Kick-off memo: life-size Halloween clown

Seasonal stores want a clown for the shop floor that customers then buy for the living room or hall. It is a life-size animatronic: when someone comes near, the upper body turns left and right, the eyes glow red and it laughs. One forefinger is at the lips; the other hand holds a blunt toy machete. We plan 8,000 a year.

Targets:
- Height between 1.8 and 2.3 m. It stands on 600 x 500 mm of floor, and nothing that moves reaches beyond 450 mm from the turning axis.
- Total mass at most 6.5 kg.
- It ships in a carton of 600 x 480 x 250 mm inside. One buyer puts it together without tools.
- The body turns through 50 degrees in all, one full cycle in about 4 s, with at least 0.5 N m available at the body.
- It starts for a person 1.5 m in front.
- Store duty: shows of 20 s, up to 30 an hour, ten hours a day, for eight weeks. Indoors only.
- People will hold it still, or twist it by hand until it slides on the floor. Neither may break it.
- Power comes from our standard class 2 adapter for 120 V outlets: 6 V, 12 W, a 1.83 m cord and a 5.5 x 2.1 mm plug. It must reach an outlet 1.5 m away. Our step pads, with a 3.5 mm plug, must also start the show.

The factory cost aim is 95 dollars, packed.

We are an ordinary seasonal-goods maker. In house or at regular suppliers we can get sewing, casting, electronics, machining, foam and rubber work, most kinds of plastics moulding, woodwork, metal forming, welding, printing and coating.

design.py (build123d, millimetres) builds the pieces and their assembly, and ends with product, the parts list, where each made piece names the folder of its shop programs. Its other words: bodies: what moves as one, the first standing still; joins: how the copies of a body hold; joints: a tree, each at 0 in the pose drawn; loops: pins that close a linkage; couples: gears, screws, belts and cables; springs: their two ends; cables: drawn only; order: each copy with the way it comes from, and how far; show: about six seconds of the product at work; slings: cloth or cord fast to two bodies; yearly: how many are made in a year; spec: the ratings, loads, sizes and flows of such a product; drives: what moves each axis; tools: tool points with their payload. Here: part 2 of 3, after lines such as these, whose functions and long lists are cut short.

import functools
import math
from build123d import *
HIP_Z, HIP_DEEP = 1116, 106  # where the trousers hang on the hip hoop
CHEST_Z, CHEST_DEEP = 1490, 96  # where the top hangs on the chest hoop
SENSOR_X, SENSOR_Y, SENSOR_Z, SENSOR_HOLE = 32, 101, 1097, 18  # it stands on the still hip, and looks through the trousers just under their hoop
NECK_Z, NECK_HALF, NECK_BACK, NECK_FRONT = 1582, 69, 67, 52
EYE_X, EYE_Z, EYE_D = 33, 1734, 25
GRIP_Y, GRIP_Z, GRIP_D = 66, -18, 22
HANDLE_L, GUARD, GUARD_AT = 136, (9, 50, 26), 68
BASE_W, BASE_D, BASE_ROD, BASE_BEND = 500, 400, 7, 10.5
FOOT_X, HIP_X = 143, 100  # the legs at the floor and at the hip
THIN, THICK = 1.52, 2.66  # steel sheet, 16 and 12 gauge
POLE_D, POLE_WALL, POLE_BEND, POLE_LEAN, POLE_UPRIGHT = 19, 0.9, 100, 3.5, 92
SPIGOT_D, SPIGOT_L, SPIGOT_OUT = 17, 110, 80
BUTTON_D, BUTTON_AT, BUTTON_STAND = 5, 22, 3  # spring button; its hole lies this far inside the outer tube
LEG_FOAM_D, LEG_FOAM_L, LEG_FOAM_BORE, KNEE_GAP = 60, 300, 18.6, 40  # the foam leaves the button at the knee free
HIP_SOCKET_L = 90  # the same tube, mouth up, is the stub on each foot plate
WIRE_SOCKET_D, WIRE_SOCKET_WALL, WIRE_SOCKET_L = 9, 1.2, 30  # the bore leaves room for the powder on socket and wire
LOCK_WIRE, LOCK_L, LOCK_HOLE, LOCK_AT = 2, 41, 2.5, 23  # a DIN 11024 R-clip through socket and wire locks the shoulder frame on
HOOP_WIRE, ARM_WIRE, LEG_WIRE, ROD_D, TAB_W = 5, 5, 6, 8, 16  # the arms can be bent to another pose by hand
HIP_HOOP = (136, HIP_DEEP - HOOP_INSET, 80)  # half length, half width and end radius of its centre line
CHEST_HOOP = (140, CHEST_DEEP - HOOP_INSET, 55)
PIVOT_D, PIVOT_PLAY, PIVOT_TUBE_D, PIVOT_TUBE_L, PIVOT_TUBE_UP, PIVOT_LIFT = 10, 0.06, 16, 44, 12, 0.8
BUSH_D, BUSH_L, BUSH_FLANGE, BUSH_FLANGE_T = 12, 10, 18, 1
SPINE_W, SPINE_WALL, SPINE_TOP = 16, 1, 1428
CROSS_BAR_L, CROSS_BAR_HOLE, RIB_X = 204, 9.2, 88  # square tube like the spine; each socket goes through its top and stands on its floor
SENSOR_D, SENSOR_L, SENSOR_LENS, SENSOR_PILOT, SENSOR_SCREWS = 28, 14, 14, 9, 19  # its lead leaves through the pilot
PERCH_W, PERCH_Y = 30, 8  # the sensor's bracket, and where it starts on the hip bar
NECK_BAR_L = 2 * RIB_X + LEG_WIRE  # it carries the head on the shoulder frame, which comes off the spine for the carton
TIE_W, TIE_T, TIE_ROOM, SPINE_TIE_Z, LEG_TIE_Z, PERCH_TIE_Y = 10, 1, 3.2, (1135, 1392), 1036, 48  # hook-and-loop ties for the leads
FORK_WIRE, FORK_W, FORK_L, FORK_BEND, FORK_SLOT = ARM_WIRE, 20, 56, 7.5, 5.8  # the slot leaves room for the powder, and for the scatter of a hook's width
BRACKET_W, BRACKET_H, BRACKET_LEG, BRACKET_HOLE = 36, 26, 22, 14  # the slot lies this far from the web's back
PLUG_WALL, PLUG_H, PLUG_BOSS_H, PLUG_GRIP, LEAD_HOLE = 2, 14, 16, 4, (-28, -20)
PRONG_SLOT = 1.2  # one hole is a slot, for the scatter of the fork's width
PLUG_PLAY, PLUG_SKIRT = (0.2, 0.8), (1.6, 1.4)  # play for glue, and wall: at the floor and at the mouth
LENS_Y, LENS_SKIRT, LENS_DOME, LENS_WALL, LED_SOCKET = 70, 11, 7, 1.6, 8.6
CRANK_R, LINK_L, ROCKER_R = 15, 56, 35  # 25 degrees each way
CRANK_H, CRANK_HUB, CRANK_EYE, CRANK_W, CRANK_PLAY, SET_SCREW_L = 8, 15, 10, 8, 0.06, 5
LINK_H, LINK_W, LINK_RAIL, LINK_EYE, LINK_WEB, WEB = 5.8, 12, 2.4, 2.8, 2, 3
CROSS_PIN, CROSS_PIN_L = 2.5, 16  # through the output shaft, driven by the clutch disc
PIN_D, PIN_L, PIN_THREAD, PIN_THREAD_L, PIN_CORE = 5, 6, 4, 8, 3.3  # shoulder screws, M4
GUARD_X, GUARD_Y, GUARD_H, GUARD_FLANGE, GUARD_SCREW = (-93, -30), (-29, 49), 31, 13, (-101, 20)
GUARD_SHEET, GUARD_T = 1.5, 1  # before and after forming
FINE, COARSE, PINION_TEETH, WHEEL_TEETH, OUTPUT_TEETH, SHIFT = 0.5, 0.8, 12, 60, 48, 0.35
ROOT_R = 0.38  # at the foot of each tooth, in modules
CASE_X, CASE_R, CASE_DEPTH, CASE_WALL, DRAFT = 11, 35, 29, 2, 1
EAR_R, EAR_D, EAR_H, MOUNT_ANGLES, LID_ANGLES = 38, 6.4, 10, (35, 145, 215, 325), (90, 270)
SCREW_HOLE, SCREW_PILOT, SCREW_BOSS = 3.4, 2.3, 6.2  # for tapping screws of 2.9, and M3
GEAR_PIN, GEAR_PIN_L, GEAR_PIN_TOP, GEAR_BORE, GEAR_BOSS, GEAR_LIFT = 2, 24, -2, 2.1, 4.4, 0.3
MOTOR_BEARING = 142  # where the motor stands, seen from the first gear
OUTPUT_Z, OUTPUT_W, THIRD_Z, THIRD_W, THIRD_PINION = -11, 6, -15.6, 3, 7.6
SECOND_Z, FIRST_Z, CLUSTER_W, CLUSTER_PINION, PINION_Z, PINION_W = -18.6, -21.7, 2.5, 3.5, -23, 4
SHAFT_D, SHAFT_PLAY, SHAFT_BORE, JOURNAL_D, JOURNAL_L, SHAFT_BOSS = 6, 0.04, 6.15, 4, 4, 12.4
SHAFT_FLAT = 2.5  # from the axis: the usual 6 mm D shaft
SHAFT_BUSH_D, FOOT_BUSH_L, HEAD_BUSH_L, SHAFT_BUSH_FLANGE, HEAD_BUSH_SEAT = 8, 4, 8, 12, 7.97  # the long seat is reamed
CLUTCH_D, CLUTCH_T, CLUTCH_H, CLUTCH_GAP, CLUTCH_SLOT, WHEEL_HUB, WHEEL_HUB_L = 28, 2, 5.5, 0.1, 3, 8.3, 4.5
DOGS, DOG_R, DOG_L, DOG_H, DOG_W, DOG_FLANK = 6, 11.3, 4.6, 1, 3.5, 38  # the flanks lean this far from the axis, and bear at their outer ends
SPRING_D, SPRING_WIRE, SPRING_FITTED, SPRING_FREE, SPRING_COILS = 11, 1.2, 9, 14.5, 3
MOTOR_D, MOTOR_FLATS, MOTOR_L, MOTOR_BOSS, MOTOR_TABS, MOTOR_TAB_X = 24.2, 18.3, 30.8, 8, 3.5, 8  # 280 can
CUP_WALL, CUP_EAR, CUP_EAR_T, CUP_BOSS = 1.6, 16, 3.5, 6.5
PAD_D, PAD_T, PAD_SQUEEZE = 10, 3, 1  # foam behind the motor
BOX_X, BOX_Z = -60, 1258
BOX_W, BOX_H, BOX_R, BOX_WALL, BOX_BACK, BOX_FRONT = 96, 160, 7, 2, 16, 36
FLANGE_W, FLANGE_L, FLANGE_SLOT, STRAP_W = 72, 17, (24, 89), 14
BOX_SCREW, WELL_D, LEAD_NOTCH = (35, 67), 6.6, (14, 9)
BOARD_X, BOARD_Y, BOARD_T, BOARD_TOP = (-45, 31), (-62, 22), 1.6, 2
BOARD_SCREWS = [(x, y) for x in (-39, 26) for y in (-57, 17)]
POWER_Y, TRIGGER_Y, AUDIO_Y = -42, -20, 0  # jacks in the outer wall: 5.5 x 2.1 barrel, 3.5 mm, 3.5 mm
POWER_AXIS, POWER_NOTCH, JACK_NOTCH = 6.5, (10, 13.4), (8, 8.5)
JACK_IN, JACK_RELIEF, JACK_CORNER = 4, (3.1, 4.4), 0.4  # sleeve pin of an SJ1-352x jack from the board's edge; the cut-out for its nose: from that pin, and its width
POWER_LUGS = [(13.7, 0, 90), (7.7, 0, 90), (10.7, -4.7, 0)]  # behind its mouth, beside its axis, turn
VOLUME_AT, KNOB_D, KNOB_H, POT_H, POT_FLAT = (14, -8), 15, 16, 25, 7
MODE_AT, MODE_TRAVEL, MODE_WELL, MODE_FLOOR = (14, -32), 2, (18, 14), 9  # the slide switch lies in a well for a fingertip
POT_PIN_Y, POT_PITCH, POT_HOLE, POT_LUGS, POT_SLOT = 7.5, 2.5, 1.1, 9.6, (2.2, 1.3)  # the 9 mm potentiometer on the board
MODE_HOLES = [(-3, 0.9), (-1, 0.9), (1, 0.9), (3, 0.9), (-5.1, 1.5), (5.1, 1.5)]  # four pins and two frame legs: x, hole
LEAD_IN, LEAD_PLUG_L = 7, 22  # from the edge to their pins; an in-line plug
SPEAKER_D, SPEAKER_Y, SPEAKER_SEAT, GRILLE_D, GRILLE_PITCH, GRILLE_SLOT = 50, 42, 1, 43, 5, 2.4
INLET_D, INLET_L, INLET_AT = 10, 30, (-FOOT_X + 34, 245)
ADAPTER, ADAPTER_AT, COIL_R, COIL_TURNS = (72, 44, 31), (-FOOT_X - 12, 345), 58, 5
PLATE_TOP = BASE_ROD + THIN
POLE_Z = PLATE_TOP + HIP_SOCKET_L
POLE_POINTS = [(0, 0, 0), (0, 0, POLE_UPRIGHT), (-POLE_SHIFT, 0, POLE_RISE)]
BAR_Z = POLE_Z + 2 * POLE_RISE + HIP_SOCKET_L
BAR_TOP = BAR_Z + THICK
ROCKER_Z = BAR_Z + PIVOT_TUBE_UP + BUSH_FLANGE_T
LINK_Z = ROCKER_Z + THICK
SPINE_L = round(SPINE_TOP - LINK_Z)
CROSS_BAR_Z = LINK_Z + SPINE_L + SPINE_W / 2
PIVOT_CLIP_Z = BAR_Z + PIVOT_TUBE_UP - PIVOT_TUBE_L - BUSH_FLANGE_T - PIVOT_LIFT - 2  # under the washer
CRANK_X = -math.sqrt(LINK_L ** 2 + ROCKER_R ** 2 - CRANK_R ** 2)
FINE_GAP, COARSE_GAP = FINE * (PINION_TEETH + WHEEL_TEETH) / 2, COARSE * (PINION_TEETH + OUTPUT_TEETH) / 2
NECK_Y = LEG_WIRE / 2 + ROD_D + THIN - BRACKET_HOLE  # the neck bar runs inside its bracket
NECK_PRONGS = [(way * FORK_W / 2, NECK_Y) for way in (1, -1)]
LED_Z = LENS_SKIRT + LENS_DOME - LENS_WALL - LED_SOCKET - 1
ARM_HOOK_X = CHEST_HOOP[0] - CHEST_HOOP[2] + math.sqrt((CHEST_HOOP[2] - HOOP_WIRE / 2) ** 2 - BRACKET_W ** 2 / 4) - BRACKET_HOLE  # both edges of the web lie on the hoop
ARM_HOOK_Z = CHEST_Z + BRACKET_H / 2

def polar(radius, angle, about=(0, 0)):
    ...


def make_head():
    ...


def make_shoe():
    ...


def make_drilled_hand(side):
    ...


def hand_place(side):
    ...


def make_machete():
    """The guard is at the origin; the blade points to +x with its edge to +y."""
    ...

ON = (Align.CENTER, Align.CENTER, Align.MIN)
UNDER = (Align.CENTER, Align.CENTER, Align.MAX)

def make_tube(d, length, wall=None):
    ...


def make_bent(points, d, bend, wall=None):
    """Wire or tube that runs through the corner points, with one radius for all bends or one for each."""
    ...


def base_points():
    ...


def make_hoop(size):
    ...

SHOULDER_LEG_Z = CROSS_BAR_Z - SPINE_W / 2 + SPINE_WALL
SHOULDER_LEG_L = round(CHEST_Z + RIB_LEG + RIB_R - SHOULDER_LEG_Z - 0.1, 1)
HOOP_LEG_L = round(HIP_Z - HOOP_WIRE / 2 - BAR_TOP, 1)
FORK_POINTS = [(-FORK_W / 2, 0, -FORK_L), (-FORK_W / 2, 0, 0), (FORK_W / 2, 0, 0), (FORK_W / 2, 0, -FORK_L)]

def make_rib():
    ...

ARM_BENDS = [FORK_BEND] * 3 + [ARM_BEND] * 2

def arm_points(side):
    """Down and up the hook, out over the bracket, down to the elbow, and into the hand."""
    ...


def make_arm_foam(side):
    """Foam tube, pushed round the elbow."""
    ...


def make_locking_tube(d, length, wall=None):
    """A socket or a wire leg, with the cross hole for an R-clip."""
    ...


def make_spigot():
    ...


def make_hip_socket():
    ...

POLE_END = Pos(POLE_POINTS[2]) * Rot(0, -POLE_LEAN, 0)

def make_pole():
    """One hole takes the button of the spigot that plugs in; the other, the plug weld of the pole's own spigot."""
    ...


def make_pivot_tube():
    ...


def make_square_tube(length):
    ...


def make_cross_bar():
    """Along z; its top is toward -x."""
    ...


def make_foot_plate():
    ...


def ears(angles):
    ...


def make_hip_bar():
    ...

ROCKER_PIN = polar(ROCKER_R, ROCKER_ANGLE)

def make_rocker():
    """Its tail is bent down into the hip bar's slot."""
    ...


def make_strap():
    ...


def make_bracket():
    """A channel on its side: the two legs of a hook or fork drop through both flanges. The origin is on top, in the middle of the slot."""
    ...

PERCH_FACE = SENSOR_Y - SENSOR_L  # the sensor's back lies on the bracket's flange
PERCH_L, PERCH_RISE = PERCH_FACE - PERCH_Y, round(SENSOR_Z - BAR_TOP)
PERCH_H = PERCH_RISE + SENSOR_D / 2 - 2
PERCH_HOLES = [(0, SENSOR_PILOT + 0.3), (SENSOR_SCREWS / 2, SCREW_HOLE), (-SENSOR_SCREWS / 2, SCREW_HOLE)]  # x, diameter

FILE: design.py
def make_sensor_bracket():
    """An angle whose heel is at the origin: its long leg lies back on the hip bar, and its flange stands up."""
    with BuildPart() as bracket:
        with BuildSketch(Plane.YZ) as section:
            Polygon((0, 0), (0, PERCH_H), (-THIN, PERCH_H), (-THIN, THIN), (-PERCH_L, THIN), (-PERCH_L, 0), align=None)
            fillet(section.vertices().sort_by_distance((0, 0, 0))[0], 2 * THIN)
            fillet(section.vertices().sort_by_distance((-THIN, THIN, 0))[0], THIN)
        extrude(amount=PERCH_W / 2, both=True)
        fillet(bracket.edges().filter_by(Axis.Y).group_by(Axis.Z)[-1] + bracket.edges().filter_by(Axis.Z).group_by(Axis.Y)[0], 3)
        with BuildSketch(Plane.XZ):
            for x, d in PERCH_HOLES:
                with Locations((x, PERCH_RISE)):
                    Circle(d / 2)
        extrude(amount=THIN, mode=Mode.SUBTRACT)
    return bracket.part


# ---------------------------------------------------------------- turned pieces
PIVOT_TOP, PIVOT_END = LINK_Z + 4, PIVOT_CLIP_Z - 4
PIVOT_L = round(PIVOT_TOP - PIVOT_END)
PIVOT_GROOVE = (8, 1.1, PIVOT_CLIP_Z - PIVOT_END)  # for a DIN 6799 clip: diameter, width, upper flank


def make_pivot():
    with BuildPart() as pivot:
        Cylinder((PIVOT_D - PIVOT_PLAY) / 2, PIVOT_L, align=ON)
        chamfer(pivot.edges().filter_by(GeomType.CIRCLE), 0.5)
        with BuildSketch(Plane.XY.offset(PIVOT_GROOVE[2])):
            Circle(PIVOT_D)
            Circle(PIVOT_GROOVE[0] / 2, mode=Mode.SUBTRACT)
        extrude(amount=-PIVOT_GROOVE[1], mode=Mode.SUBTRACT)
    return pivot.part


CRANK_Z = LINK_Z - CRANK_H - BAR_Z
SHAFT_TOP = CRANK_Z + CRANK_H - 0.5
CLUTCH_Z = OUTPUT_Z + WEB + CLUTCH_GAP
CROSS_PIN_Z = CLUTCH_Z + CLUTCH_H - CLUTCH_SLOT + CROSS_PIN / 2
SPRING_Z = OUTPUT_Z - SPRING_FITTED
CLIP_D, CLIP_T, CLIP_GROOVE = 5, 0.7, 0.8  # DIN 6799
CLIP_Z = SPRING_Z - 1.6 - CLIP_T  # under the spring's washer
FLOOR_Z = CASE_WALL - CASE_DEPTH
SHAFT_STEP = FLOOR_Z - 1.5
FOOT_BUSH_Z, HEAD_BUSH_Z = SHAFT_STEP - 0.1 - FOOT_BUSH_L, CRANK_Z - 1.8


def make_output_shaft():
    with BuildPart() as shaft:
        with Locations((0, 0, SHAFT_STEP)):
            Cylinder((SHAFT_D - SHAFT_PLAY) / 2, SHAFT_TOP - SHAFT_STEP, align=ON)
            Cylinder((JOURNAL_D - SHAFT_PLAY) / 2, JOURNAL_L, align=UNDER)
        ends = shaft.edges().filter_by(GeomType.CIRCLE).sort_by(Axis.Z)
        chamfer([ends[0], ends[-1]], 0.4)
        with BuildSketch(Plane.XY.offset(CLIP_Z)):
            Circle(SHAFT_D)
            Circle(CLIP_D / 2, mode=Mode.SUBTRACT)
        extrude(amount=CLIP_GROOVE, mode=Mode.SUBTRACT)
        with BuildSketch(Plane.XZ):
            with Locations((0, CROSS_PIN_Z)):
                Circle(CROSS_PIN / 2)
        extrude(amount=SHAFT_D, both=True, mode=Mode.SUBTRACT)
        with Locations((0, SHAFT_FLAT, CRANK_Z)):  # the crank stands on the end of its flat
            Box(SHAFT_D, SHAFT_D, CRANK_H, align=(Align.CENTER, Align.MIN, Align.MIN), mode=Mode.SUBTRACT)
    return shaft.part


# ---------------------------------------------------------------- gears and linkage
def toothed(module, teeth, shift):
    """The face of a spur gear: 20 degrees, a tooth on +x, each tooth 0.05 thinner than its share."""
    pitch, pressure = module * teeth / 2, math.radians(20)
    base, root, tip = pitch * math.cos(pressure), pitch - module * (1.25 - shift), pitch + module * (0.95 + shift)

    def half(radius):
        roll = math.acos(min(base / radius, 1))
        thick = module * (math.pi / 2 + 2 * shift * math.tan(pressure)) - 0.05
        return math.degrees(thick / (2 * pitch) + math.tan(pressure) - pressure - math.tan(roll) + roll)

    edges, radii = [], (root, (root + tip) / 2, tip)
    for turn in (360 * k / teeth for k in range(teeth)):
        up, down = ([polar(r, turn + way * half(r)) for r in radii] for way in (-1, 1))
        edges += [Edge.make_three_point_arc(*up), Edge.make_line(up[2], down[2]), Edge.make_three_point_arc(*down[::-1]), Edge.make_line(down[0], polar(root, turn + 360 / teeth - half(root)))]
    face = Face(Wire(edges))
    return face.fillet_2d(ROOT_R * module, [corner for corner in face.vertices() if math.hypot(corner.X, corner.Y) < radii[1]])


def flatted(d, flat):
    """A round with one flat toward +x."""
    with BuildSketch() as outline:
        Circle(d / 2)
        with Locations((flat - d / 2, 0)):
            Rectangle(d, d, align=(Align.MIN, Align.CENTER), mode=Mode.SUBTRACT)
    return outline.face()


def make_pinion():
    with BuildPart() as pinion:
        extrude(toothed(FINE, PINION_TEETH, SHIFT), PINION_W)
        Hole(0.975)  # pressed on the motor's knurled shaft
    return pinion.part


def make_cluster_gear(wheel_w, module, pinion_w):
    with BuildPart() as gear:
        extrude(toothed(FINE, WHEEL_TEETH, -SHIFT), wheel_w)
        extrude(toothed(module, PINION_TEETH, SHIFT), wheel_w + pinion_w)
        Hole(GEAR_BORE / 2)
    return gear.part


def dogs(more):
    """Ridges with ramped flanks that sink into z = 0; a groove is more by so much at its floor and at each end."""
    slope, deep = math.tan(math.radians(DOG_FLANK)), DOG_H + more
    with BuildPart() as dog:
        with BuildSketch(Plane.YZ.offset(DOG_R)):
            Polygon(*[(way * (DOG_W / 2 + z * slope), z) for way, z in ((-1, -deep), (1, -deep), (1, CLUTCH_GAP), (-1, CLUTCH_GAP))], align=None)
        extrude(amount=DOG_L / 2 + more, both=True)
    return [Rot(0, 0, 360 * k / DOGS) * dog.part for k in range(DOGS)]


def make_output_wheel():
    """It slides and turns freely on the shaft; its hub guides the spring."""
    with BuildPart() as wheel:
        extrude(toothed(COARSE, OUTPUT_TEETH, -SHIFT), OUTPUT_W)
        with BuildSketch(Plane.XY.offset(OUTPUT_W)):
            Circle(COARSE * OUTPUT_TEETH / 2 - 3.5)
        extrude(amount=WEB - OUTPUT_W, taper=DRAFT, mode=Mode.SUBTRACT)
        with BuildSketch():
            Circle(WHEEL_HUB / 2)
        extrude(amount=-WHEEL_HUB_L, taper=DRAFT / 2)
        add([Pos(0, 0, WEB) * groove for groove in dogs(0.3)], mode=Mode.SUBTRACT)
        Hole(SHAFT_BORE / 2)
    return wheel.part


def make_clutch_disc():
    """The cross pin lies shut in its slot."""
    with BuildPart() as disc:
        Cylinder(CLUTCH_D / 2, CLUTCH_T, align=ON)
        with BuildSketch(Plane.XY.offset(CLUTCH_T)):
            Circle(SHAFT_D / 2 + 2)
            RectangleRounded(CROSS_PIN + 4, CROSS_PIN_L + 4, 1.5)
        extrude(amount=CLUTCH_H - CLUTCH_T, taper=DRAFT)
        add([Pos(0, 0, -CLUTCH_GAP) * dog for dog in dogs(0)])
        with Locations((0, 0, CLUTCH_H)):
            Box(CROSS_PIN + 0.1, CROSS_PIN_L + 0.5, CLUTCH_SLOT, align=UNDER, mode=Mode.SUBTRACT)
        Hole(SHAFT_BORE / 2)
    return disc.part


def crank_outline():
    with BuildSketch() as outline:
        Circle(CRANK_HUB / 2)
        with Locations((CRANK_R, 0)):
            Circle(CRANK_EYE / 2)
        Rectangle(CRANK_R, CRANK_W, align=(Align.MIN, Align.CENTER))
        fillet(outline.vertices().filter_by(lambda v: abs(abs(v.Y) - CRANK_W / 2) < 0.01), 2)
    return outline.face()


def crank_bore():
    """For the D shaft; its flat is toward +y."""
    return flatted(SHAFT_D + CRANK_PLAY, SHAFT_D / 2 + SHAFT_FLAT + CRANK_PLAY).rotate(Axis.Z, 90)


def make_crank():
    """Sintered steel; its top is at z = 0. The flat drives it, and a set screw on the flat takes out the play."""
    with BuildPart() as crank:
        extrude(crank_outline(), CRANK_H, dir=(0, 0, -1))
        extrude(crank_bore(), CRANK_H, dir=(0, 0, -1), mode=Mode.SUBTRACT)
        with Locations((CRANK_R, 0)):
            Hole(PIN_THREAD / 2)  # M4
        with BuildSketch(Plane.XZ):
            with Locations((0, -CRANK_H / 2)):
                Circle(PIN_THREAD / 2)  # M4
        extrude(amount=-CRANK_HUB, mode=Mode.SUBTRACT)
    return crank.part


def make_link():
    """An H section, alike on both sides of z = 0, so that it is pushed along its middle."""
    with BuildPart() as link:
        with BuildSketch():
            with Locations((LINK_L / 2, 0)):
                SlotCenterToCenter(LINK_L, LINK_W)
            with BuildSketch(mode=Mode.SUBTRACT) as pocket:
                Rectangle(LINK_L, LINK_W - 2 * LINK_RAIL, align=(Align.MIN, Align.CENTER))
                with Locations((0, 0), (LINK_L, 0)):
                    Circle(PIN_D / 2 + LINK_EYE, mode=Mode.SUBTRACT)
                fillet(pocket.vertices().filter_by(lambda v: abs(v.Y) > 1), 0.8)
        extrude(amount=LINK_H / 2, taper=DRAFT)
        with BuildSketch():
            Rectangle(LINK_L, LINK_W - LINK_RAIL, align=(Align.MIN, Align.CENTER))
        extrude(amount=LINK_WEB / 2)
        mirror(about=Plane.XY)
        with Locations((0, 0), (LINK_L, 0)):
            Hole(PIN_D / 2 + 0.1)
    return link.part


def guard_form(wall):
    """The hood over crank and link, with its flange, one wall inside its outside."""
    with BuildPart() as form:
        with BuildSketch(Plane.XY.offset(-4)):
            with Locations((GUARD_X[0] + wall, sum(GUARD_Y) / 2)):
                RectangleRounded(100, GUARD_Y[1] - GUARD_Y[0] - 2 * wall, 14 - wall, align=(Align.MIN, Align.CENTER))
        extrude(amount=GUARD_H + 4 - wall, taper=3)
        fillet(form.faces().sort_by(Axis.Z)[-1].edges(), 5 - wall)
        with Locations((GUARD_X[0] + 45, sum(GUARD_Y) / 2, GUARD_T - wall)):
            Box(140, GUARD_Y[1] - GUARD_Y[0] + 40, 8, align=UNDER)
    return form.part


def make_guard():
    with BuildPart() as guard:
        add(guard_form(0))
        add(guard_form(GUARD_T), mode=Mode.SUBTRACT)
        with Locations((GUARD_X[1], sum(GUARD_Y) / 2, 0)):  # trimmed; open toward the spine
            Box(GUARD_X[1] - GUARD_X[0] + GUARD_FLANGE, GUARD_Y[1] - GUARD_Y[0] + 6, 2 * GUARD_H, align=(Align.MAX, Align.CENTER, Align.MIN), mode=Mode.INTERSECT)
        with Locations(*[(GUARD_SCREW[0], way * GUARD_SCREW[1]) for way in (1, -1)]):
            Hole(SCREW_HOLE / 2)
    return guard.part


# ---------------------------------------------------------------- gearbox housing
PIN_A = polar(COARSE_GAP, math.degrees(math.asin(FINE_GAP / 2 / COARSE_GAP)))  # carries the first and the third gear
PIN_B = (PIN_A[0], -PIN_A[1])
MOTOR_AT = polar(FINE_GAP, MOTOR_BEARING, PIN_A)
MOTOR_TURN = 100
CUP_SCREWS = [polar(CUP_EAR, MOTOR_TURN + turn, MOTOR_AT) for turn in (90, -90)]


def ear_outline(angles, reach=4):
    with BuildSketch() as outline:
        for angle in angles:
            with Locations(polar(EAR_R - reach / 2, angle, (CASE_X, 0))):
                SlotCenterToCenter(reach, EAR_D, rotation=angle)
    return outline.sketch


def boss(at, d, z, height):
    """A drafted boss whose root is at z."""
    return Solid.make_cone(d / 2, d / 2 - abs(height) * math.tan(math.radians(DRAFT * 0.6)), abs(height), Plane((*at, z), z_dir=(0, 0, height)))


def make_gear_case():
    with BuildPart() as case:
        rim = Plane.XY.offset(-CASE_WALL)
        with BuildSketch(rim):
            with Locations((CASE_X, 0)):
                Circle(CASE_R)
        extrude(amount=FLOOR_Z, taper=DRAFT)
        with BuildSketch(rim):
            add(ear_outline(MOUNT_ANGLES + LID_ANGLES))
        extrude(amount=-EAR_H, taper=DRAFT)
        with BuildSketch(rim):
            with Locations((CASE_X, 0)):
                Circle(CASE_R - CASE_WALL)
        extrude(amount=FLOOR_Z + CASE_WALL, taper=DRAFT, mode=Mode.SUBTRACT)
        fillet(case.edges().filter_by(GeomType.CIRCLE).filter_by_position(Axis.Z, FLOOR_Z - 0.1, FLOOR_Z + 0.1), CASE_WALL / 4)
        add([boss(at, GEAR_BOSS, FLOOR_Z, z - 0.1 - FLOOR_Z) for at, z in ((PIN_A, FIRST_Z), (PIN_B, SECOND_Z))])
        add([boss(at, SCREW_BOSS, FLOOR_Z, CUP_BOSS - CASE_WALL) for at in CUP_SCREWS])
        add(boss((0, 0), SHAFT_BUSH_D + 2 * CASE_WALL, -CASE_DEPTH, -JOURNAL_L - 2))
        for at, z in ((PIN_A, FIRST_Z), (PIN_B, SECOND_Z)):  # each pin is gripped at its foot
            add(Solid.make_cylinder(GEAR_PIN / 2 - 0.01, GEAR_PIN_L, Plane((*at, GEAR_PIN_TOP - GEAR_PIN_L))), mode=Mode.SUBTRACT)
            add(boss(at, GEAR_PIN + 0.15, z, GEAR_PIN_TOP - GEAR_PIN_L + 3.5 - z), mode=Mode.SUBTRACT)
        with Locations((0, 0, FLOOR_Z)):
            Hole(SHAFT_BUSH_D / 2 - 0.02, FLOOR_Z - FOOT_BUSH_Z)
        add(boss((0, 0), SHAFT_BUSH_D + 0.3, FLOOR_Z, FOOT_BUSH_Z + 3 - FLOOR_Z), mode=Mode.SUBTRACT)
        add([boss(at, SCREW_PILOT + 0.1, -CASE_WALL, -EAR_H) for at in ears(MOUNT_ANGLES + LID_ANGLES)], mode=Mode.SUBTRACT)
        add([boss(at, SCREW_PILOT + 0.1, -CASE_DEPTH, CUP_BOSS) for at in CUP_SCREWS], mode=Mode.SUBTRACT)
        with Locations(MOTOR_AT):
            Hole(MOTOR_BOSS / 2 + 0.05)
    return case.part


def make_gear_lid():
    with BuildPart() as lid:
        with BuildSketch():
            with Locations((CASE_X, 0)):
                Circle(CASE_R)
            add(ear_outline(MOUNT_ANGLES + LID_ANGLES))
        extrude(amount=-CASE_WALL)
        with BuildSketch(Plane.XY.offset(-CASE_WALL)):  # the lip centres it in the case
            with Locations((CASE_X, 0)):
                Circle(CASE_R - CASE_WALL - 0.3)
                Circle(CASE_R - CASE_WALL - 1.6, mode=Mode.SUBTRACT)
        extrude(amount=-2, taper=DRAFT)
        add(boss((0, 0), SHAFT_BOSS, 0, HEAD_BUSH_Z))  # pilot in the hip bar, and the shaft's upper bearing
        for at, z, mouth in ((PIN_A, THIRD_Z + THIRD_W + THIRD_PINION + GEAR_LIFT, 0.18), (PIN_B, SECOND_Z + CLUSTER_W + CLUSTER_PINION + GEAR_LIFT, 0.34)):  # over each gear, a socket for its pin
            add(boss(at, GEAR_BOSS + 0.8, -CASE_WALL, z + CASE_WALL))
            add(boss(at, GEAR_PIN + mouth, z, GEAR_PIN_TOP + 0.3 - z), mode=Mode.SUBTRACT)
        Hole(HEAD_BUSH_SEAT / 2)
        with Locations(*ears(MOUNT_ANGLES + LID_ANGLES)):
            Hole(SCREW_HOLE / 2 - 0.1)
    return lid.part


def can(more):
    """The motor's outline, larger all round."""
    with BuildSketch() as outline:
        Circle(MOTOR_D / 2 + more)
        Rectangle(2 * MOTOR_D, MOTOR_FLATS + 2 * more, mode=Mode.INTERSECT)
    return outline.sketch


CUP_DEPTH = MOTOR_L + MOTOR_TABS / 2 + PAD_T - PAD_SQUEEZE


def make_motor_cup():
    """It holds the can by its flats; a foam pad on its floor presses the motor to the case."""
    with BuildPart() as cup:
        extrude(can(0.45 + CUP_WALL), -CUP_DEPTH - CUP_WALL, taper=0.6)
        with BuildSketch():
            SlotCenterToCenter(2 * CUP_EAR, EAR_D + 1, rotation=90)
        extrude(amount=-CUP_EAR_T, taper=DRAFT)
        extrude(can(0.45), -CUP_DEPTH, taper=0.6, mode=Mode.SUBTRACT)
        with GridLocations(0, 2 * CUP_EAR, 1, 2):
            Hole(SCREW_HOLE / 2 - 0.1)
        with GridLocations(2 * MOTOR_TAB_X, 0, 2, 1):
            Hole(2.5)  # terminals and leads
    return cup.part


# ---------------------------------------------------------------- control box
def box_shell(depth):
    """A tray whose rim lies on z = 0."""
    with BuildPart() as shell:
        with BuildSketch():
            RectangleRounded(BOX_W, BOX_H, BOX_R)
        extrude(amount=depth, taper=DRAFT)
        fillet(shell.faces().sort_by(Axis.Z)[-1 if depth > 0 else 0].edges(), 1.5 * BOX_WALL)
        with BuildPart(mode=Mode.SUBTRACT) as room:
            with BuildSketch():
                RectangleRounded(BOX_W - 2 * BOX_WALL, BOX_H - 2 * BOX_WALL, BOX_R - BOX_WALL)
            extrude(amount=depth - math.copysign(BOX_WALL, depth), taper=DRAFT)
            fillet(room.faces().sort_by(Axis.Z)[-1 if depth > 0 else 0].edges(), BOX_WALL / 2)
    return shell.part


BOX_SCREWS = [(a * BOX_SCREW[0], b * BOX_SCREW[1]) for a in (1, -1) for b in (1, -1)]
FLANGE_SCREWS = [(a * FLANGE_SLOT[0], b * FLANGE_SLOT[1]) for a in (1, -1) for b in (1, -1)]
BOX_CEILING = BOX_BACK - BOX_WALL


def box_notches():
    """Notches in the rim for the jacks and the leads."""
    places = [((-BOX_W / 2 + 1, y), 90, size) for y, size in ((POWER_Y, POWER_NOTCH), (TRIGGER_Y, JACK_NOTCH), (AUDIO_Y, JACK_NOTCH))]
    places += [((0, way * (BOX_H / 2 - 1.5)), 0, LEAD_NOTCH) for way in (1, -1)]
    notches = []
    for at, turn, (wide, high) in places:
        with BuildPart() as notch:
            with BuildSketch(Plane.XZ):
                Trapezoid(wide + 0.14 * high, high, 86, align=(Align.CENTER, Align.MIN))
                fillet(vertices().group_by(Axis.Y)[-1], 1)
            extrude(amount=2.3, both=True)
        notches.append(Pos(at) * Rot(0, 0, turn) * notch.part)
    return notches


def make_control_box():
    with BuildPart() as box:
        add(box_shell(BOX_BACK))
        with BuildSketch():
            RectangleRounded(FLANGE_W, BOX_H + 2 * FLANGE_L, 3)
            Rectangle(BOX_W, BOX_H - BOX_WALL, mode=Mode.SUBTRACT)
            with Locations(*FLANGE_SCREWS):
                SlotOverall(9, SCREW_HOLE, mode=Mode.SUBTRACT)
        extrude(amount=BOX_WALL)
        add(box_notches(), mode=Mode.SUBTRACT)
        for places, tip in ((BOX_SCREWS, 0), (BOARD_SCREWS, BOARD_TOP)):
            add([boss(at, SCREW_BOSS, BOX_CEILING, tip - BOX_CEILING) for at in places])
            add([boss(at, SCREW_PILOT + 0.05, tip, BOX_CEILING - tip - 1) for at in places], mode=Mode.SUBTRACT)
        with Locations(VOLUME_AT):
            Hole(4)
        for top, wall, mode in ((BOX_CEILING, BOX_WALL, Mode.ADD), (BOX_BACK, 0, Mode.SUBTRACT)):
            with BuildSketch(Plane.XY.offset(top)):
                with Locations(MODE_AT):
                    RectangleRounded(MODE_WELL[0] + 2 * wall, MODE_WELL[1] + 2 * wall, 3 + wall)
            extrude(amount=MODE_FLOOR - BOX_BACK, taper=3, mode=mode)
        with Locations((*MODE_AT, MODE_FLOOR)):
            Box(2 * MODE_TRAVEL + 3.5, 2.6, BOX_WALL, align=UNDER, mode=Mode.SUBTRACT)
    return box.part


def make_speaker_cover():
    with BuildPart() as cover:
        floor = BOX_WALL - BOX_FRONT
        add(box_shell(-BOX_FRONT))
        add([boss(at, WELL_D + 4, floor, -floor) for at in BOX_SCREWS])  # wells for the screws
        add([boss(at, WELL_D + 0.7, -BOX_FRONT, BOX_FRONT - BOX_WALL) for at in BOX_SCREWS], mode=Mode.SUBTRACT)
        with Locations(*BOX_SCREWS):
            Hole(SCREW_HOLE / 2 - 0.1)
        with BuildSketch(Plane.XY.offset(floor)):  # the speaker's rim is glued into this ring
            with Locations((0, SPEAKER_Y)):
                Circle(SPEAKER_D / 2 + 1.5)
                Circle(SPEAKER_D / 2 + 0.15, mode=Mode.SUBTRACT)
        extrude(amount=SPEAKER_SEAT + 2, taper=DRAFT)
        with BuildSketch(Plane.XY.offset(floor)):  # its seat leaves the cone room to move
            with Locations((0, SPEAKER_Y)):
                Circle(SPEAKER_D / 2 + 1)
                Circle(GRILLE_D / 2 + 1, mode=Mode.SUBTRACT)
        extrude(amount=SPEAKER_SEAT)
        with BuildSketch(Plane.XY.offset(floor)):
            for x in (GRILLE_PITCH * k for k in range(-3, 4)):
                with Locations((x, SPEAKER_Y)):
                    SlotOverall(math.sqrt(GRILLE_D ** 2 - 4 * x * x), GRILLE_SLOT, rotation=90)
        extrude(amount=-BOX_WALL, mode=Mode.SUBTRACT)
    return cover.part


def make_board():
    with BuildPart() as board:
        with BuildSketch():
            with Locations((sum(BOARD_X) / 2, sum(BOARD_Y) / 2)):
                Rectangle(BOARD_X[1] - BOARD_X[0], BOARD_Y[1] - BOARD_Y[0])
            with Locations(*[(BOARD_X[0], y) for y in (TRIGGER_Y, AUDIO_Y)]):
                RectangleRounded(2 * (JACK_IN - JACK_RELIEF[0]), JACK_RELIEF[1], JACK_CORNER, mode=Mode.SUBTRACT)
            with Locations(*BOARD_SCREWS):
                Circle(1.6, mode=Mode.SUBTRACT)
            for x, y, turn in POWER_LUGS:
                with Locations((x - BOX_W / 2, y + POWER_Y)):
                    SlotOverall(3, 1, rotation=turn, mode=Mode.SUBTRACT)
            with Locations(VOLUME_AT), GridLocations(0, POT_LUGS, 1, 2):
                SlotOverall(*POT_SLOT, mode=Mode.SUBTRACT)
            with Locations((VOLUME_AT[0] - POT_PIN_Y, VOLUME_AT[1])), GridLocations(0, POT_PITCH, 1, 3):
                Circle(POT_HOLE / 2, mode=Mode.SUBTRACT)
            for x, d in MODE_HOLES:
                with Locations((MODE_AT[0] + x, MODE_AT[1])):
                    Circle(d / 2, mode=Mode.SUBTRACT)
        extrude(amount=BOARD_T)
    return board.part


# ---------------------------------------------------------------- inside the head
def neck_outline(less):
    with BuildSketch() as outline:
        for deep, keep in ((NECK_FRONT, Align.MIN), (NECK_BACK, Align.MAX)):
            with BuildSketch():
                Ellipse(NECK_HALF - less, deep - less)
                Rectangle(3 * NECK_HALF, 2 * deep, align=(Align.CENTER, keep), mode=Mode.INTERSECT)
    return outline.wire()


def make_neck_plug():
    """A cup that is glued over the neck's moulded outside, whatever wall the blowing leaves inside; the fork goes through its two bosses."""
    with BuildPart() as plug:
        add(Solid.make_loft([Pos(0, 0, z) * neck_outline(-play - wall) for z, play, wall in zip((0, PLUG_H), PLUG_PLAY, PLUG_SKIRT)]))
        add(Solid.make_loft([Pos(0, 0, z) * neck_outline(-play) for z, play in zip((PLUG_WALL, PLUG_H), PLUG_PLAY)]), mode=Mode.SUBTRACT)
        add([boss(at, FORK_WIRE + 4.5, PLUG_WALL, PLUG_BOSS_H - PLUG_WALL) for at in NECK_PRONGS])
        with BuildSketch(Plane.XY.offset(PLUG_WALL)):  # ribs
            with GridLocations(FORK_W, 0, 2, 1):
                Rectangle(1.4, 80)
        extrude(amount=6, taper=0.6)
        for d, high, taper in ((FORK_WIRE + 0.1, PLUG_BOSS_H, 0), (FORK_WIRE + 0.4, PLUG_BOSS_H - PLUG_GRIP, 0.6)):
            with BuildSketch():
                with Locations(NECK_PRONGS[0]):
                    Circle(d / 2)
                with Locations(NECK_PRONGS[1]):
                    SlotCenterToCenter(PRONG_SLOT, d)
            extrude(amount=high, taper=taper, mode=Mode.SUBTRACT)
        with Locations(LEAD_HOLE):
            Hole(6)  # the eyes' lead and its plug
    return plug.part


def make_lens():
    """A white eyeball, with a socket for its LED."""
    with BuildPart() as lens:
        r = EYE_D / 2 - 0.05
        with BuildSketch(Plane.XZ):
            with BuildLine():
                Polyline((r - LENS_WALL - 0.15, LENS_SKIRT - 0.8), (r - LENS_WALL, 0), (r, 0), (r - 0.12, LENS_SKIRT))
                TangentArc((0, LENS_SKIRT + LENS_DOME), (r - 0.12, LENS_SKIRT), tangent=(1, 0))
                Line((0, LENS_SKIRT + LENS_DOME), (0, LENS_SKIRT + LENS_DOME - LENS_WALL))
                TangentArc((0, LENS_SKIRT + LENS_DOME - LENS_WALL), (r - LENS_WALL - 0.15, LENS_SKIRT - 0.8), tangent=(1, 0))
            make_face()
        revolve(axis=Axis.Z)
        add(boss((0, 0), 7.8, LENS_SKIRT + LENS_DOME - LENS_WALL, -LED_SOCKET))
        add(boss((0, 0), 5.2, LED_Z + 1, LED_SOCKET - 0.4), mode=Mode.SUBTRACT)  # for a 5 mm LED
    return lens.part


# ---------------------------------------------------------------- bought parts
def make_pan_screw(d, length):
    with BuildPart() as screw:
        Cylinder(d / 2 + 1.3, 2.4, align=ON)
        fillet(screw.edges().sort_by(Axis.Z)[-1], 1.2)
        Cylinder(d / 2, length, align=UNDER)
        chamfer(screw.edges().sort_by(Axis.Z)[0], 0.4)
        with Locations((0, 0, 2.4)):
            for turn in (0, 90):
                Box(3, 0.7, 1.3, rotation=(0, 0, turn), align=UNDER, mode=Mode.SUBTRACT)
    return screw.part


def make_tapping_screw(length):
    with BuildPart() as screw:
        add(make_pan_screw(2.9, length - 2.3))
        with Locations((0, 0, 2.7 - length)):
            Cone(0.3, 1.45, 2.7, align=UNDER)
    return screw.part


def make_lock_nut(d=3):
    flats, hexagon = {3: (5.5, 2.4), 4: (7, 3.2)}[d]
    with BuildPart() as nut:
        with BuildSketch():
            RegularPolygon(flats / 2, 6, major_radius=False)
        extrude(amount=hexagon)
        Cylinder(flats / 2 - 0.15, d + 1, align=ON)
        Hole(d / 2)
    return nut.part


def make_shoulder_screw():
    """The shoulder seats on z = 0."""
    with BuildPart() as screw:
        Cylinder(PIN_D / 2, PIN_L, align=ON)
        Cylinder(PIN_THREAD / 2, PIN_THREAD_L, align=UNDER)
        with Locations((0, 0, PIN_L)):
            Cylinder(4.5, 4, align=ON)
        with BuildSketch(Plane.XY.offset(PIN_L + 4)):
            RegularPolygon(1.25, 6, major_radius=False)
        extrude(amount=-2, mode=Mode.SUBTRACT)
    return screw.part


def make_set_screw():
    with BuildPart() as screw:
        Cylinder(PIN_THREAD / 2, SET_SCREW_L, align=UNDER)
        chamfer(screw.edges().sort_by(Axis.Z)[0], 0.5)
        with BuildSketch():
            RegularPolygon(1, 6, major_radius=False)
        extrude(amount=-1.5, mode=Mode.SUBTRACT)
    return screw.part


def make_r_clip():
    """Its straight leg lies on x; the other grips a socket that stands on z."""
    grip, loop, bend, y = (WIRE_SOCKET_D + LOCK_WIRE) / 2 + 0.05, 2.4 * LOCK_WIRE, 2 * LOCK_WIRE, 3.2 * LOCK_WIRE
    x = math.sqrt((grip + bend) ** 2 - y ** 2)
    back = -x - math.sqrt((bend + loop) ** 2 - (y - loop) ** 2)
    f, g, tip = loop / (loop + bend), grip / (grip + bend), LOCK_L + back - loop - LOCK_WIRE / 2
    with BuildPart() as clip:
        with BuildLine() as wire:
            arc = Line((tip, 0), (back, 0))
            for end in ((back + f * (-x - back), loop + f * (y - loop)), (-g * x, g * y), (g * x, g * y), (x + 0.77 * bend, y - 0.64 * bend)):
                arc = TangentArc(arc @ 1, end, tangent=arc % 1)
        with BuildSketch(Plane((tip, 0, 0), z_dir=(-1, 0, 0))):
            Circle(LOCK_WIRE / 2)
        sweep(path=wire.line)
    return clip.part


def make_tie(width, corner, depth=None, band=TIE_W):
    """Wound round a tube, wire or strap, and round the leads that lie behind it."""
    with BuildPart() as tie:
        with BuildSketch():
            with Locations((0, -TIE_ROOM / 2)):
                RectangleRounded(width + 2 * TIE_T, (depth or width) + TIE_ROOM + 2 * TIE_T, corner + TIE_T)
                RectangleRounded(width, (depth or width) + TIE_ROOM, corner, mode=Mode.SUBTRACT)
        extrude(amount=band / 2, both=True)
    return tie.part


def make_e_clip(groove, outside, thick):
    with BuildPart() as clip:
        with BuildSketch():
            Circle(outside / 2)
            Circle(groove / 2, mode=Mode.SUBTRACT)
            Rectangle(outside, 0.82 * groove, align=(Align.MIN, Align.CENTER), mode=Mode.SUBTRACT)
        extrude(amount=thick)
    return clip.part


def make_bush(bore, d, length, flange):
    with BuildPart() as bush:
        Cylinder(d / 2, length - BUSH_FLANGE_T, align=UNDER)
        chamfer(bush.edges().sort_by(Axis.Z)[0], 0.5)
        Cylinder(flange / 2, BUSH_FLANGE_T, align=ON)
        Hole(bore / 2 + 0.02)
    return bush.part


def make_snap_button():
    """A folded leaf in the spigot's bore, along z; its button points to -y."""
    seat = math.sqrt((SPIGOT_D - 2 * POLE_WALL) ** 2 - 6 ** 2) / 2 - 0.05
    with BuildPart() as clip:
        with BuildSketch(Plane.YZ):
            with BuildLine():
                y = seat - 0.25
                FilletPolyline((y, 4.5), (y, -4.5), (2.4, -27), (-2.4, -27), (-y, -4.5), (-y, 4.5), radius=1.8)
            trace(line_width=0.5)
        extrude(amount=3, both=True)
        with BuildSketch(Plane.XZ.offset(seat - 0.2)):
            Circle(BUTTON_D / 2)
        extrude(amount=SPIGOT_D / 2 + BUTTON_STAND - seat + 0.2)
        fillet(clip.faces().sort_by(Axis.Y)[0].edges(), 0.4 * BUTTON_D)
    return clip.part


def make_motor():
    with BuildPart() as motor:
        extrude(can(0), 6 - MOTOR_L)
        extrude(can(-0.5), -MOTOR_L)  # end cap
        Cylinder(MOTOR_BOSS / 2, 2, align=ON)
        Cylinder(1.02, 6, mode=Mode.SUBTRACT)
        with Locations((0, 0, -MOTOR_L)):
            Cylinder(MOTOR_BOSS / 2, MOTOR_TABS / 2, align=UNDER)  # rear bearing
            with GridLocations(2 * MOTOR_TAB_X, 0, 2, 1):
                Box(0.4, 2.4, MOTOR_TABS, align=UNDER)  # terminals
    return motor.part


def make_motor_shaft():
    with BuildPart() as shaft:
        with Locations((0, 0, 10)):
            Cylinder(1, 12.9, align=UNDER)
        chamfer(shaft.edges().sort_by(Axis.Z)[-1], 0.2)
    return shaft.part


def make_speaker():
    """Its rim lies on z = 0, and its magnet points to +z."""
    with BuildPart() as speaker:
        with BuildSketch(Plane.XZ):
            r = SPEAKER_D / 2
            Polygon((0, 5), (9, 7), (r - 3, 1), (r - 3, 0), (r, 0), (r, 1.5), (r - 3.3, 1.5), (19.9, 8.5), (12.5, 8.5), (12.5, 16), (0, 16), align=None)
        revolve(axis=Axis.Z)
        with Locations((0, -16, 8.5)):
            Box(9.5, 6, 0.8, align=ON)  # terminals
    return speaker.part


def make_pot():
    """Its pins lie at -y."""
    with BuildPart() as pot:
        with Locations((0, -0.3, 0)):
            Box(9.5, 10.6, 10, align=ON)
        fillet(pot.edges().filter_by(Axis.Z), 0.8)
        with Locations((0, -POT_PIN_Y / 2 - 1.8, 5)):
            Box(8.5, POT_PIN_Y - 3, 1.6)  # the track's board
        with Locations((0, -POT_PIN_Y, -3.5)), GridLocations(POT_PITCH, 0, 3, 1):
            Box(0.9, 0.5, 8.5, align=ON)
        with Locations((0, 0, -3.5)), GridLocations(POT_LUGS, 0, 2, 1):
            Box(0.8, 1.8, 13.5, align=ON)
        Cylinder(3.5, 15, align=ON)
        chamfer(pot.edges().sort_by(Axis.Z)[-1], 0.3)
        with Locations((0, 0, 15)):
            Hole(3.06, 7)
    return pot.part


def make_pot_shaft():
    with BuildPart() as shaft:
        with Locations((0, 0, POT_H)):
            Cylinder(3, 16.8, align=UNDER)
        chamfer(shaft.edges().sort_by(Axis.Z)[-1], 0.5)
        with Locations((0, 4.5, POT_H)):
            Box(6, 6, POT_FLAT, align=UNDER, mode=Mode.SUBTRACT)
    return shaft.part


def make_knob():
    with BuildPart() as knob:
        with BuildSketch():
            Circle(KNOB_D / 2)
            with PolarLocations(KNOB_D / 2 + 0.25, 18):
                Circle(0.9, mode=Mode.SUBTRACT)  # flutes
        extrude(amount=KNOB_H)
        Cylinder(KNOB_D / 2, 3, align=ON)
        Cylinder(6, 2.5, align=ON, mode=Mode.SUBTRACT)
        extrude(flatted(6, 4.5), 13, mode=Mode.SUBTRACT)  # for a 6 mm D shaft
    return knob.part


def make_switch():
    with BuildPart() as switch:
        Box(10.2, 4, 4.5, align=ON)
        with Locations((0, 0, 4.5)):
            Box(10.6, 4.4, 3.7, align=UNDER)  # steel frame
            Box(2 * MODE_TRAVEL + 2.2, 1.7, 1, align=UNDER, mode=Mode.SUBTRACT)
        with Locations(*[(x, 0, -1.2) for x, _ in MODE_HOLES[:4]]):
            Box(0.6, 0.4, 4)
        with Locations(*[(x, 0, -1) for x, _ in MODE_HOLES[4:]]):
            Box(0.3, 1.1, 4)
    return switch.part


def make_switch_lever():
    with BuildPart() as lever:
        with Locations((-MODE_TRAVEL, 0, 3.55)):
            Box(2, 1.5, 4.95, align=ON)
    return lever.part


def make_power_socket():
    """Its mouth is at x = 0 and faces -x."""
    with BuildPart() as socket:
        Box(14.5, 9, 11, align=(Align.MIN, Align.CENTER, Align.MIN))
        with BuildSketch(Plane.YZ):
            with Locations((0, POWER_AXIS)):
                Circle(2.75)
                Circle(1.05, mode=Mode.SUBTRACT)
        extrude(amount=9.5, mode=Mode.SUBTRACT)
    return socket.part


def make_power_plug():
    with BuildPart() as plug:
        with BuildSketch(Plane.YZ):
            Circle(2.75)
            Circle(1.05, mode=Mode.SUBTRACT)
        extrude(amount=9.5)
        with BuildSketch(Plane.YZ):
            Circle(4.5)
        extrude(amount=-22, taper=3)
    return plug.part


def make_inlet():
    """The extension lead's socket; its mouth is at x = 0 and faces -x."""
    with BuildPart() as inlet:
        with BuildSketch(Plane.YZ):
            Circle(INLET_D / 2)
        extrude(amount=INLET_L)
        chamfer(inlet.edges().filter_by(GeomType.CIRCLE).sort_by(Axis.X)[-1], 2.5)
        with BuildSketch(Plane.YZ):
            Circle(2.75)
            Circle(1.05, mode=Mode.SUBTRACT)
        extrude(amount=9.5, mode=Mode.SUBTRACT)
    return inlet.part

def make_adapter():
    with BuildPart() as adapter:
        Box(*ADAPTER, align=ON)
        fillet(adapter.edges(), 4)
        with Locations(*[(-14, y, ADAPTER[2]) for y in (6.35, -6.35)]):
            Box(6.3, 1.5, 16, align=ON)  # NEMA 1-15 blades
    return adapter.part


def make_sensor():
    """Its back is at z = 0, with two holes for tapping screws."""
    with BuildPart() as sensor:
        Cylinder(SENSOR_D / 2, SENSOR_L, align=ON)
        Cylinder(SENSOR_LENS / 2, SENSOR_L + SENSOR_LENS / 2 + 1, align=ON)
        fillet(sensor.edges().sort_by(Axis.Z)[-1], SENSOR_LENS / 2 - 1)  # lens
        Cylinder(SENSOR_PILOT / 2, 4, align=UNDER)
        with GridLocations(SENSOR_SCREWS, 0, 2, 1):
            Cylinder(SCREW_PILOT / 2, 10, align=ON, mode=Mode.SUBTRACT)
    return sensor.part


def make_lead_plug(poles):
    """A mated pair of keyed plugs at a pitch of 2.5, as one piece"""
    with BuildPart() as plug:
        Box(3 + 2.5 * poles, 6, LEAD_PLUG_L)
        with Locations((0, 3.5, 2)):
            Box(3, 1.5, 12)  # latch
    return plug.part


def make_led():
    with BuildPart() as led:
        Cylinder(2.5, 8.6, align=ON)
        fillet(led.edges().sort_by(Axis.Z)[-1], 2.4)
        Cylinder(2.9, 1, align=ON)
        with GridLocations(2.54, 0, 2, 1):
            Box(0.5, 0.5, 4, align=UNDER)
    return led.part


# ---------------------------------------------------------------- where the pieces stand
FLIP = Rot(180, 0, 0)
LEGS = [Rot(0, 0, 0), Rot(0, 0, 180)]  # right, left
LOWER_POLE = Pos(FOOT_X, 0, POLE_Z)
UPPER_POLE = LOWER_POLE * Pos(POLE_POINTS[2]) * Rot(0, 180, 0) * Pos(-Vector(POLE_POINTS[2]))  # the same pole, upside down
HIP_SOCKET = Pos(HIP_X, 0, BAR_Z - HIP_SOCKET_L)
POLE_PLACES = [leg * pole for pole in (LOWER_POLE, UPPER_POLE) for leg in LEGS]
SPIGOT_PLACES = [leg * mouth * Pos(0, 0, SPIGOT_OUT - SPIGOT_L) for mouth in (LOWER_POLE, LOWER_POLE * POLE_END, HIP_SOCKET) for leg in LEGS]  # foot, knee, hip
WIRE_SOCKETS = [(way * x, 0, z) for x, z in ((HIP_HOOP[0], BAR_TOP), (RIB_X, SHOULDER_LEG_Z)) for way in (1, -1)]
BRACKET_PLACES = [*(leg * Pos(ARM_HOOK_X, 0, ARM_HOOK_Z) * Rot(0, 0, -90) for leg in LEGS), Pos(0, NECK_Y, NECK_Z)]  # arms, neck
NECK_FORK = Pos(0, NECK_Y, NECK_Z + PLUG_BOSS_H + FORK_BEND)
TAB_PLACES = [Pos(-TAB_W / 2, way * hoop[1], z) * Rot(0, 90, 0) for hoop, z in ((HIP_HOOP, HIP_Z), (CHEST_HOOP, CHEST_Z)) for way in (1, -1)]
RUNNER_L, CROSS_ROD_L = BASE_D - 2 * BASE_ROD, 2 * FOOT_X - BASE_ROD
LENS_PLACES = [Pos(way * EYE_X, LENS_Y, EYE_Z) * Rot(-90, 0, 0) for way in (1, -1)]
PERCH = Pos(SENSOR_X, PERCH_FACE, BAR_TOP)
SENSOR = PERCH * Pos(0, 0, PERCH_RISE) * Rot(-90, 0, 0)
INLET = Pos(*INLET_AT, INLET_D / 2) * Rot(0, 0, -90)
BOX = Pos(BOX_X, SPINE_W / 2, BOX_Z) * Rot(90, 0, 0)
SPEAKER = BOX * Pos(0, SPEAKER_Y, BOX_WALL - BOX_FRONT + SPEAKER_SEAT)
POWER = BOX * Pos(-BOX_W / 2, POWER_Y, BOARD_TOP)
EYE_PLUG, MOTOR_PLUG = (-30, -22, 1520), (-80, -22, 990)
GEARBOX = Pos(CRANK_X, 0, BAR_Z)
MOTOR = GEARBOX * Pos(*MOTOR_AT, -CASE_DEPTH) * Rot(0, 0, MOTOR_TURN)
GUARD_SCREWS = [(GUARD_SCREW[0], way * GUARD_SCREW[1]) for way in (1, -1)]


def bearing(a, b):
    return math.degrees(math.atan2(b[1] - a[1], b[0] - a[0]))


def meshed(turn, teeth, at, next_teeth, next_at):
    """How a gear stands when its mate stands at turn."""
    line = bearing(at, next_at)
    return line + 180 - (180 - (line - turn) * teeth) / next_teeth


SPAN = math.dist((CRANK_X, 0), ROCKER_PIN)
CRANK_TURN = bearing((CRANK_X, 0), ROCKER_PIN) + math.degrees(math.acos((CRANK_R ** 2 + SPAN ** 2 - LINK_L ** 2) / (2 * CRANK_R * SPAN)))
CRANK_PIN = polar(CRANK_R, CRANK_TURN, (CRANK_X, 0))
THIRD_TURN = meshed(CRANK_TURN, OUTPUT_TEETH, (0, 0), PINION_TEETH, PIN_A)
SECOND_TURN = meshed(THIRD_TURN, WHEEL_TEETH, PIN_A, PINION_TEETH, PIN_B)
FIRST_TURN = meshed(SECOND_TURN, WHEEL_TEETH, PIN_B, PINION_TEETH, PIN_A)
PINION_TURN = meshed(FIRST_TURN, WHEEL_TEETH, PIN_A, PINION_TEETH, MOTOR_AT)
OUTPUT = GEARBOX * Rot(0, 0, CRANK_TURN)

if __name__ == "__main__":
    assembly = Compound(children=[
        Location() * make_bent(base_points(), BASE_ROD, BASE_BEND),  # Base frame
        *[leg * Pos(FOOT_X, RUNNER_L / 2, BASE_ROD / 2) * Rot(90, 0, 0) * make_tube(BASE_ROD, RUNNER_L) for leg in LEGS],  # Runner
        Pos(-CROSS_ROD_L / 2, 0, BASE_ROD / 2) * Rot(0, 90, 0) * make_tube(BASE_ROD, CROSS_ROD_L),  # Cross rod
        *[Pos(way * FOOT_X, 0, BASE_ROD) * make_foot_plate() for way in (1, -1)],  # Foot plate
        *[leg * LOWER_POLE * Rot(0, 180, 0) * make_hip_socket() for leg in LEGS],  # Foot stub
        *[place * make_spigot() for place in SPIGOT_PLACES],  # Spigot
        *[place * Pos(0, 0, SPIGOT_L - SPIGOT_OUT + BUTTON_AT) * make_snap_button() for place in SPIGOT_PLACES],  # Spring button
        *[Pos(way * FOOT_X, 0, PLATE_TOP) * make_shoe() for way in (1, -1)],  # Shoe
        *[place * make_pole() for place in POLE_PLACES],  # Leg pole
        *[place * POLE_END * Pos(0, 0, -KNEE_GAP - LEG_FOAM_L) * make_tube(LEG_FOAM_D, LEG_FOAM_L, (LEG_FOAM_D - LEG_FOAM_BORE) / 2) for place in POLE_PLACES],  # Leg foam
        Pos(0, 0, BAR_Z) * make_hip_bar(),  # Hip bar
        *[leg * HIP_SOCKET * make_hip_socket() for leg in LEGS],  # Hip socket
        Pos(0, 0, BAR_Z + PIVOT_TUBE_UP - PIVOT_TUBE_L) * make_pivot_tube(),  # Pivot tube
        *[Pos(at) * make_locking_tube(WIRE_SOCKET_D, WIRE_SOCKET_L, WIRE_SOCKET_WALL) for at in WIRE_SOCKETS],  # Wire socket
        *[Pos(0, 0, BAR_Z + PIVOT_TUBE_UP) * end * make_bush(PIVOT_D, BUSH_D, BUSH_L, BUSH_FLANGE) for end in (Location(), Pos(0, 0, -PIVOT_TUBE_L) * FLIP)],  # Pivot bush
        Pos(0, 0, HIP_Z) * make_hoop(HIP_HOOP),  # Hip hoop
        *[Pos(at) * make_tube(LEG_WIRE, HOOP_LEG_L) for at in WIRE_SOCKETS[:2]],  # Hoop leg
        PERCH * make_sensor_bracket(),  # Sensor bracket
        SENSOR * make_sensor(),  # Infrared sensor
        *[SENSOR * Pos(x, 0, -THIN) * FLIP * make_tapping_screw(9.5) for x, _ in PERCH_HOLES[1:]],  # Sensor screw

        GEARBOX * make_gear_case(),  # Gear case
        GEARBOX * make_gear_lid(),  # Gear lid
        GEARBOX * Pos(0, 0, HEAD_BUSH_Z) * make_bush(SHAFT_D, SHAFT_BUSH_D, HEAD_BUSH_L, SHAFT_BUSH_FLANGE),  # Upper shaft bush
        GEARBOX * Pos(0, 0, FOOT_BUSH_Z) * make_tube(SHAFT_BUSH_D, FOOT_BUSH_L, (SHAFT_BUSH_D - JOURNAL_D) / 2 - 0.01),  # Lower shaft bush
        MOTOR * make_motor(),  # Motor
        MOTOR * make_motor_shaft(),  # Motor shaft
        MOTOR * make_motor_cup(),  # Motor cup
        MOTOR * Pos(0, 0, -CUP_DEPTH) * make_tube(PAD_D, PAD_T),  # Motor pad
        GEARBOX * Pos(*MOTOR_AT, PINION_Z) * Rot(0, 0, PINION_TURN) * make_pinion(),  # Motor pinion
        *[GEARBOX * Pos(*at, GEAR_PIN_TOP - GEAR_PIN_L) * make_tube(GEAR_PIN, GEAR_PIN_L) for at in (PIN_A, PIN_B)],  # Gear pin
        GEARBOX * Pos(*PIN_A, FIRST_Z) * Rot(0, 0, FIRST_TURN) * make_cluster_gear(CLUSTER_W, FINE, CLUSTER_PINION),  # Cluster gear-1
        GEARBOX * Pos(*PIN_B, SECOND_Z) * Rot(0, 0, SECOND_TURN) * make_cluster_gear(CLUSTER_W, FINE, CLUSTER_PINION),  # Cluster gear-2
        GEARBOX * Pos(*PIN_A, THIRD_Z) * Rot(0, 0, THIRD_TURN) * make_cluster_gear(THIRD_W, COARSE, THIRD_PINION),  # Third gear
        OUTPUT * make_output_shaft(),  # Output shaft
        OUTPUT * Pos(0, 0, OUTPUT_Z) * make_output_wheel(),  # Output wheel
        OUTPUT * Pos(0, 0, CLUTCH_Z) * make_clutch_disc(),  # Clutch disc
        OUTPUT * Pos(0, CROSS_PIN_L / 2, CROSS_PIN_Z) * Rot(90, 0, 0) * make_tube(CROSS_PIN, CROSS_PIN_L),  # Clutch pin
        OUTPUT * Pos(0, 0, SPRING_Z) * make_tube(SPRING_D, SPRING_FITTED, SPRING_WIRE),  # Clutch spring
        OUTPUT * Pos(0, 0, SPRING_Z - 1.6) * make_tube(12, 1.6, 2.8),  # Spring washer
        OUTPUT * Pos(0, 0, CLIP_Z) * make_e_clip(CLIP_D, 11, CLIP_T),  # Shaft clip
        *[GEARBOX * Pos(at) * make_tapping_screw(9.5) for at in ears(LID_ANGLES)],  # Lid screw
        *[GEARBOX * Pos(*at, -CASE_DEPTH - CUP_EAR_T) * FLIP * make_tapping_screw(9.5) for at in CUP_SCREWS],  # Cup screw
        *[GEARBOX * Pos(*at, THICK) * make_tapping_screw(13) for at in ears(MOUNT_ANGLES)],  # Gearbox screw
        OUTPUT * Pos(0, 0, CRANK_Z + CRANK_H) * make_crank(),  # Crank
        OUTPUT * Pos(0, SHAFT_FLAT + SET_SCREW_L, CRANK_Z + CRANK_H / 2) * Rot(-90, 0, 0) * make_set_screw(),  # Crank screw
        Pos(*CRANK_PIN, LINK_Z + PIN_L / 2) * Rot(0, 0, bearing(CRANK_PIN, ROCKER_PIN)) * make_link(),  # Link
        *[Pos(*at, LINK_Z) * make_shoulder_screw() for at in (CRANK_PIN, ROCKER_PIN)],  # Link screw
        Pos(*ROCKER_PIN, ROCKER_Z) * FLIP * make_lock_nut(PIN_THREAD),  # Link nut
        Pos(0, 0, BAR_TOP) * make_guard(),  # Drive guard
        *[Pos(*at, BAR_TOP + GUARD_T) * make_pan_screw(3, 8) for at in GUARD_SCREWS],  # Guard screw
        *[Pos(*at, BAR_Z) * FLIP * make_lock_nut() for at in GUARD_SCREWS],  # Guard nut

        Pos(0, 0, ROCKER_Z) * make_rocker(),  # Rocker
        Pos(0, 0, PIVOT_END) * make_pivot(),  # Pivot
        Pos(0, 0, PIVOT_CLIP_Z) * make_tube(20, 2, 4.75),  # Pivot washer
        Pos(0, 0, PIVOT_CLIP_Z - 1) * make_e_clip(PIVOT_GROOVE[0], 16, 1),  # Pivot clip
        Pos(0, 0, LINK_Z) * make_square_tube(SPINE_L),  # Spine
        *[BOX * Pos(-BOX_X, way * FLANGE_SLOT[1], -THIN) * make_strap() for way in (1, -1)],  # Box strap
        Pos(-CROSS_BAR_L / 2, 0, CROSS_BAR_Z) * Rot(0, 90, 0) * make_cross_bar(),  # Cross bar
        *[place * make_bracket() for place in BRACKET_PLACES],  # Hook bracket
        NECK_FORK * make_bent(FORK_POINTS, FORK_WIRE, FORK_BEND),  # Fork
        Pos(0, 0, CHEST_Z) * make_hoop(CHEST_HOOP),  # Chest hoop
        *[Pos(way * RIB_X, 0, CHEST_Z + HOOP_WIRE / 2) * make_rib() for way in (1, -1)],  # Shoulder rib
        *[Pos(at) * make_locking_tube(LEG_WIRE, SHOULDER_LEG_L) for at in WIRE_SOCKETS[2:]],  # Shoulder leg
        *[leg * Pos(RIB_X, 0, SHOULDER_LEG_Z + LOCK_AT) * make_r_clip() for leg in LEGS],  # Shoulder clip
        Pos(-NECK_BAR_L / 2, (LEG_WIRE + ROD_D) / 2, NECK_Z - BRACKET_H / 2) * Rot(0, 90, 0) * make_tube(ROD_D, NECK_BAR_L),  # Neck bar
        Location() * make_bent(arm_points("right"), ARM_WIRE, ARM_BENDS),  # Arm wire right
        Location() * make_bent(arm_points("left"), ARM_WIRE, ARM_BENDS),  # Arm wire left
        Location() * make_arm_foam("right"),  # Arm foam right
        Location() * make_arm_foam("left"),  # Arm foam left
        hand_place("right") * make_drilled_hand("right"),  # Hand right
        hand_place("left") * make_drilled_hand("left"),  # Hand left
        hand_place("left") * Pos(GUARD_AT, GRIP_Y, GRIP_Z) * make_machete(),  # Machete
        Location() * make_head(),  # Head
        Pos(0, 0, NECK_Z) * make_neck_plug(),  # Neck plug
        *[place * make_lens() for place in LENS_PLACES],  # Eye lens
        *[place * Pos(0, 0, LED_Z) * make_led() for place in LENS_PLACES],  # Eye LED

        BOX * make_control_box(),  # Control box
        BOX * make_speaker_cover(),  # Speaker cover
        BOX * Pos(0, 0, BOARD_TOP - BOARD_T) * make_board(),  # Control board
        BOX * Pos(*VOLUME_AT, BOARD_TOP) * Rot(0, 0, -90) * make_pot(),  # Volume pot
        BOX * Pos(*VOLUME_AT, BOARD_TOP) * Rot(0, 0, -90) * make_pot_shaft(),  # Volume pot shaft
        BOX * Pos(*VOLUME_AT, BOARD_TOP + POT_H - POT_FLAT - 2.5) * make_knob(),  # Volume knob
        BOX * Pos(*MODE_AT, BOARD_TOP) * make_switch(),  # Mode switch
        BOX * Pos(*MODE_AT, BOARD_TOP) * Pos(MODE_TRAVEL, 0, 0) * make_switch_lever(),  # Mode switch lever
        POWER * make_power_socket(),  # Power socket
        *[place * make_power_plug() for place in (POWER * Pos(0, 0, POWER_AXIS), INLET)],  # Power plug
        INLET * make_inlet(),  # Power inlet
        SPEAKER * make_speaker(),  # Speaker
        *[BOX * Pos(*at, BOARD_TOP - BOARD_T) * FLIP * make_tapping_screw(9.5) for at in BOARD_SCREWS],  # Board screw
        *[BOX * Pos(*at, -BOX_WALL) * FLIP * make_tapping_screw(9.5) for at in BOX_SCREWS],  # Cover screw
        *[BOX * Pos(*at, BOX_WALL) * make_pan_screw(3, 8) for at in FLANGE_SCREWS],  # Box screw
        *[BOX * Pos(*at, -THIN) * FLIP * make_lock_nut() for at in FLANGE_SCREWS],  # Box nut
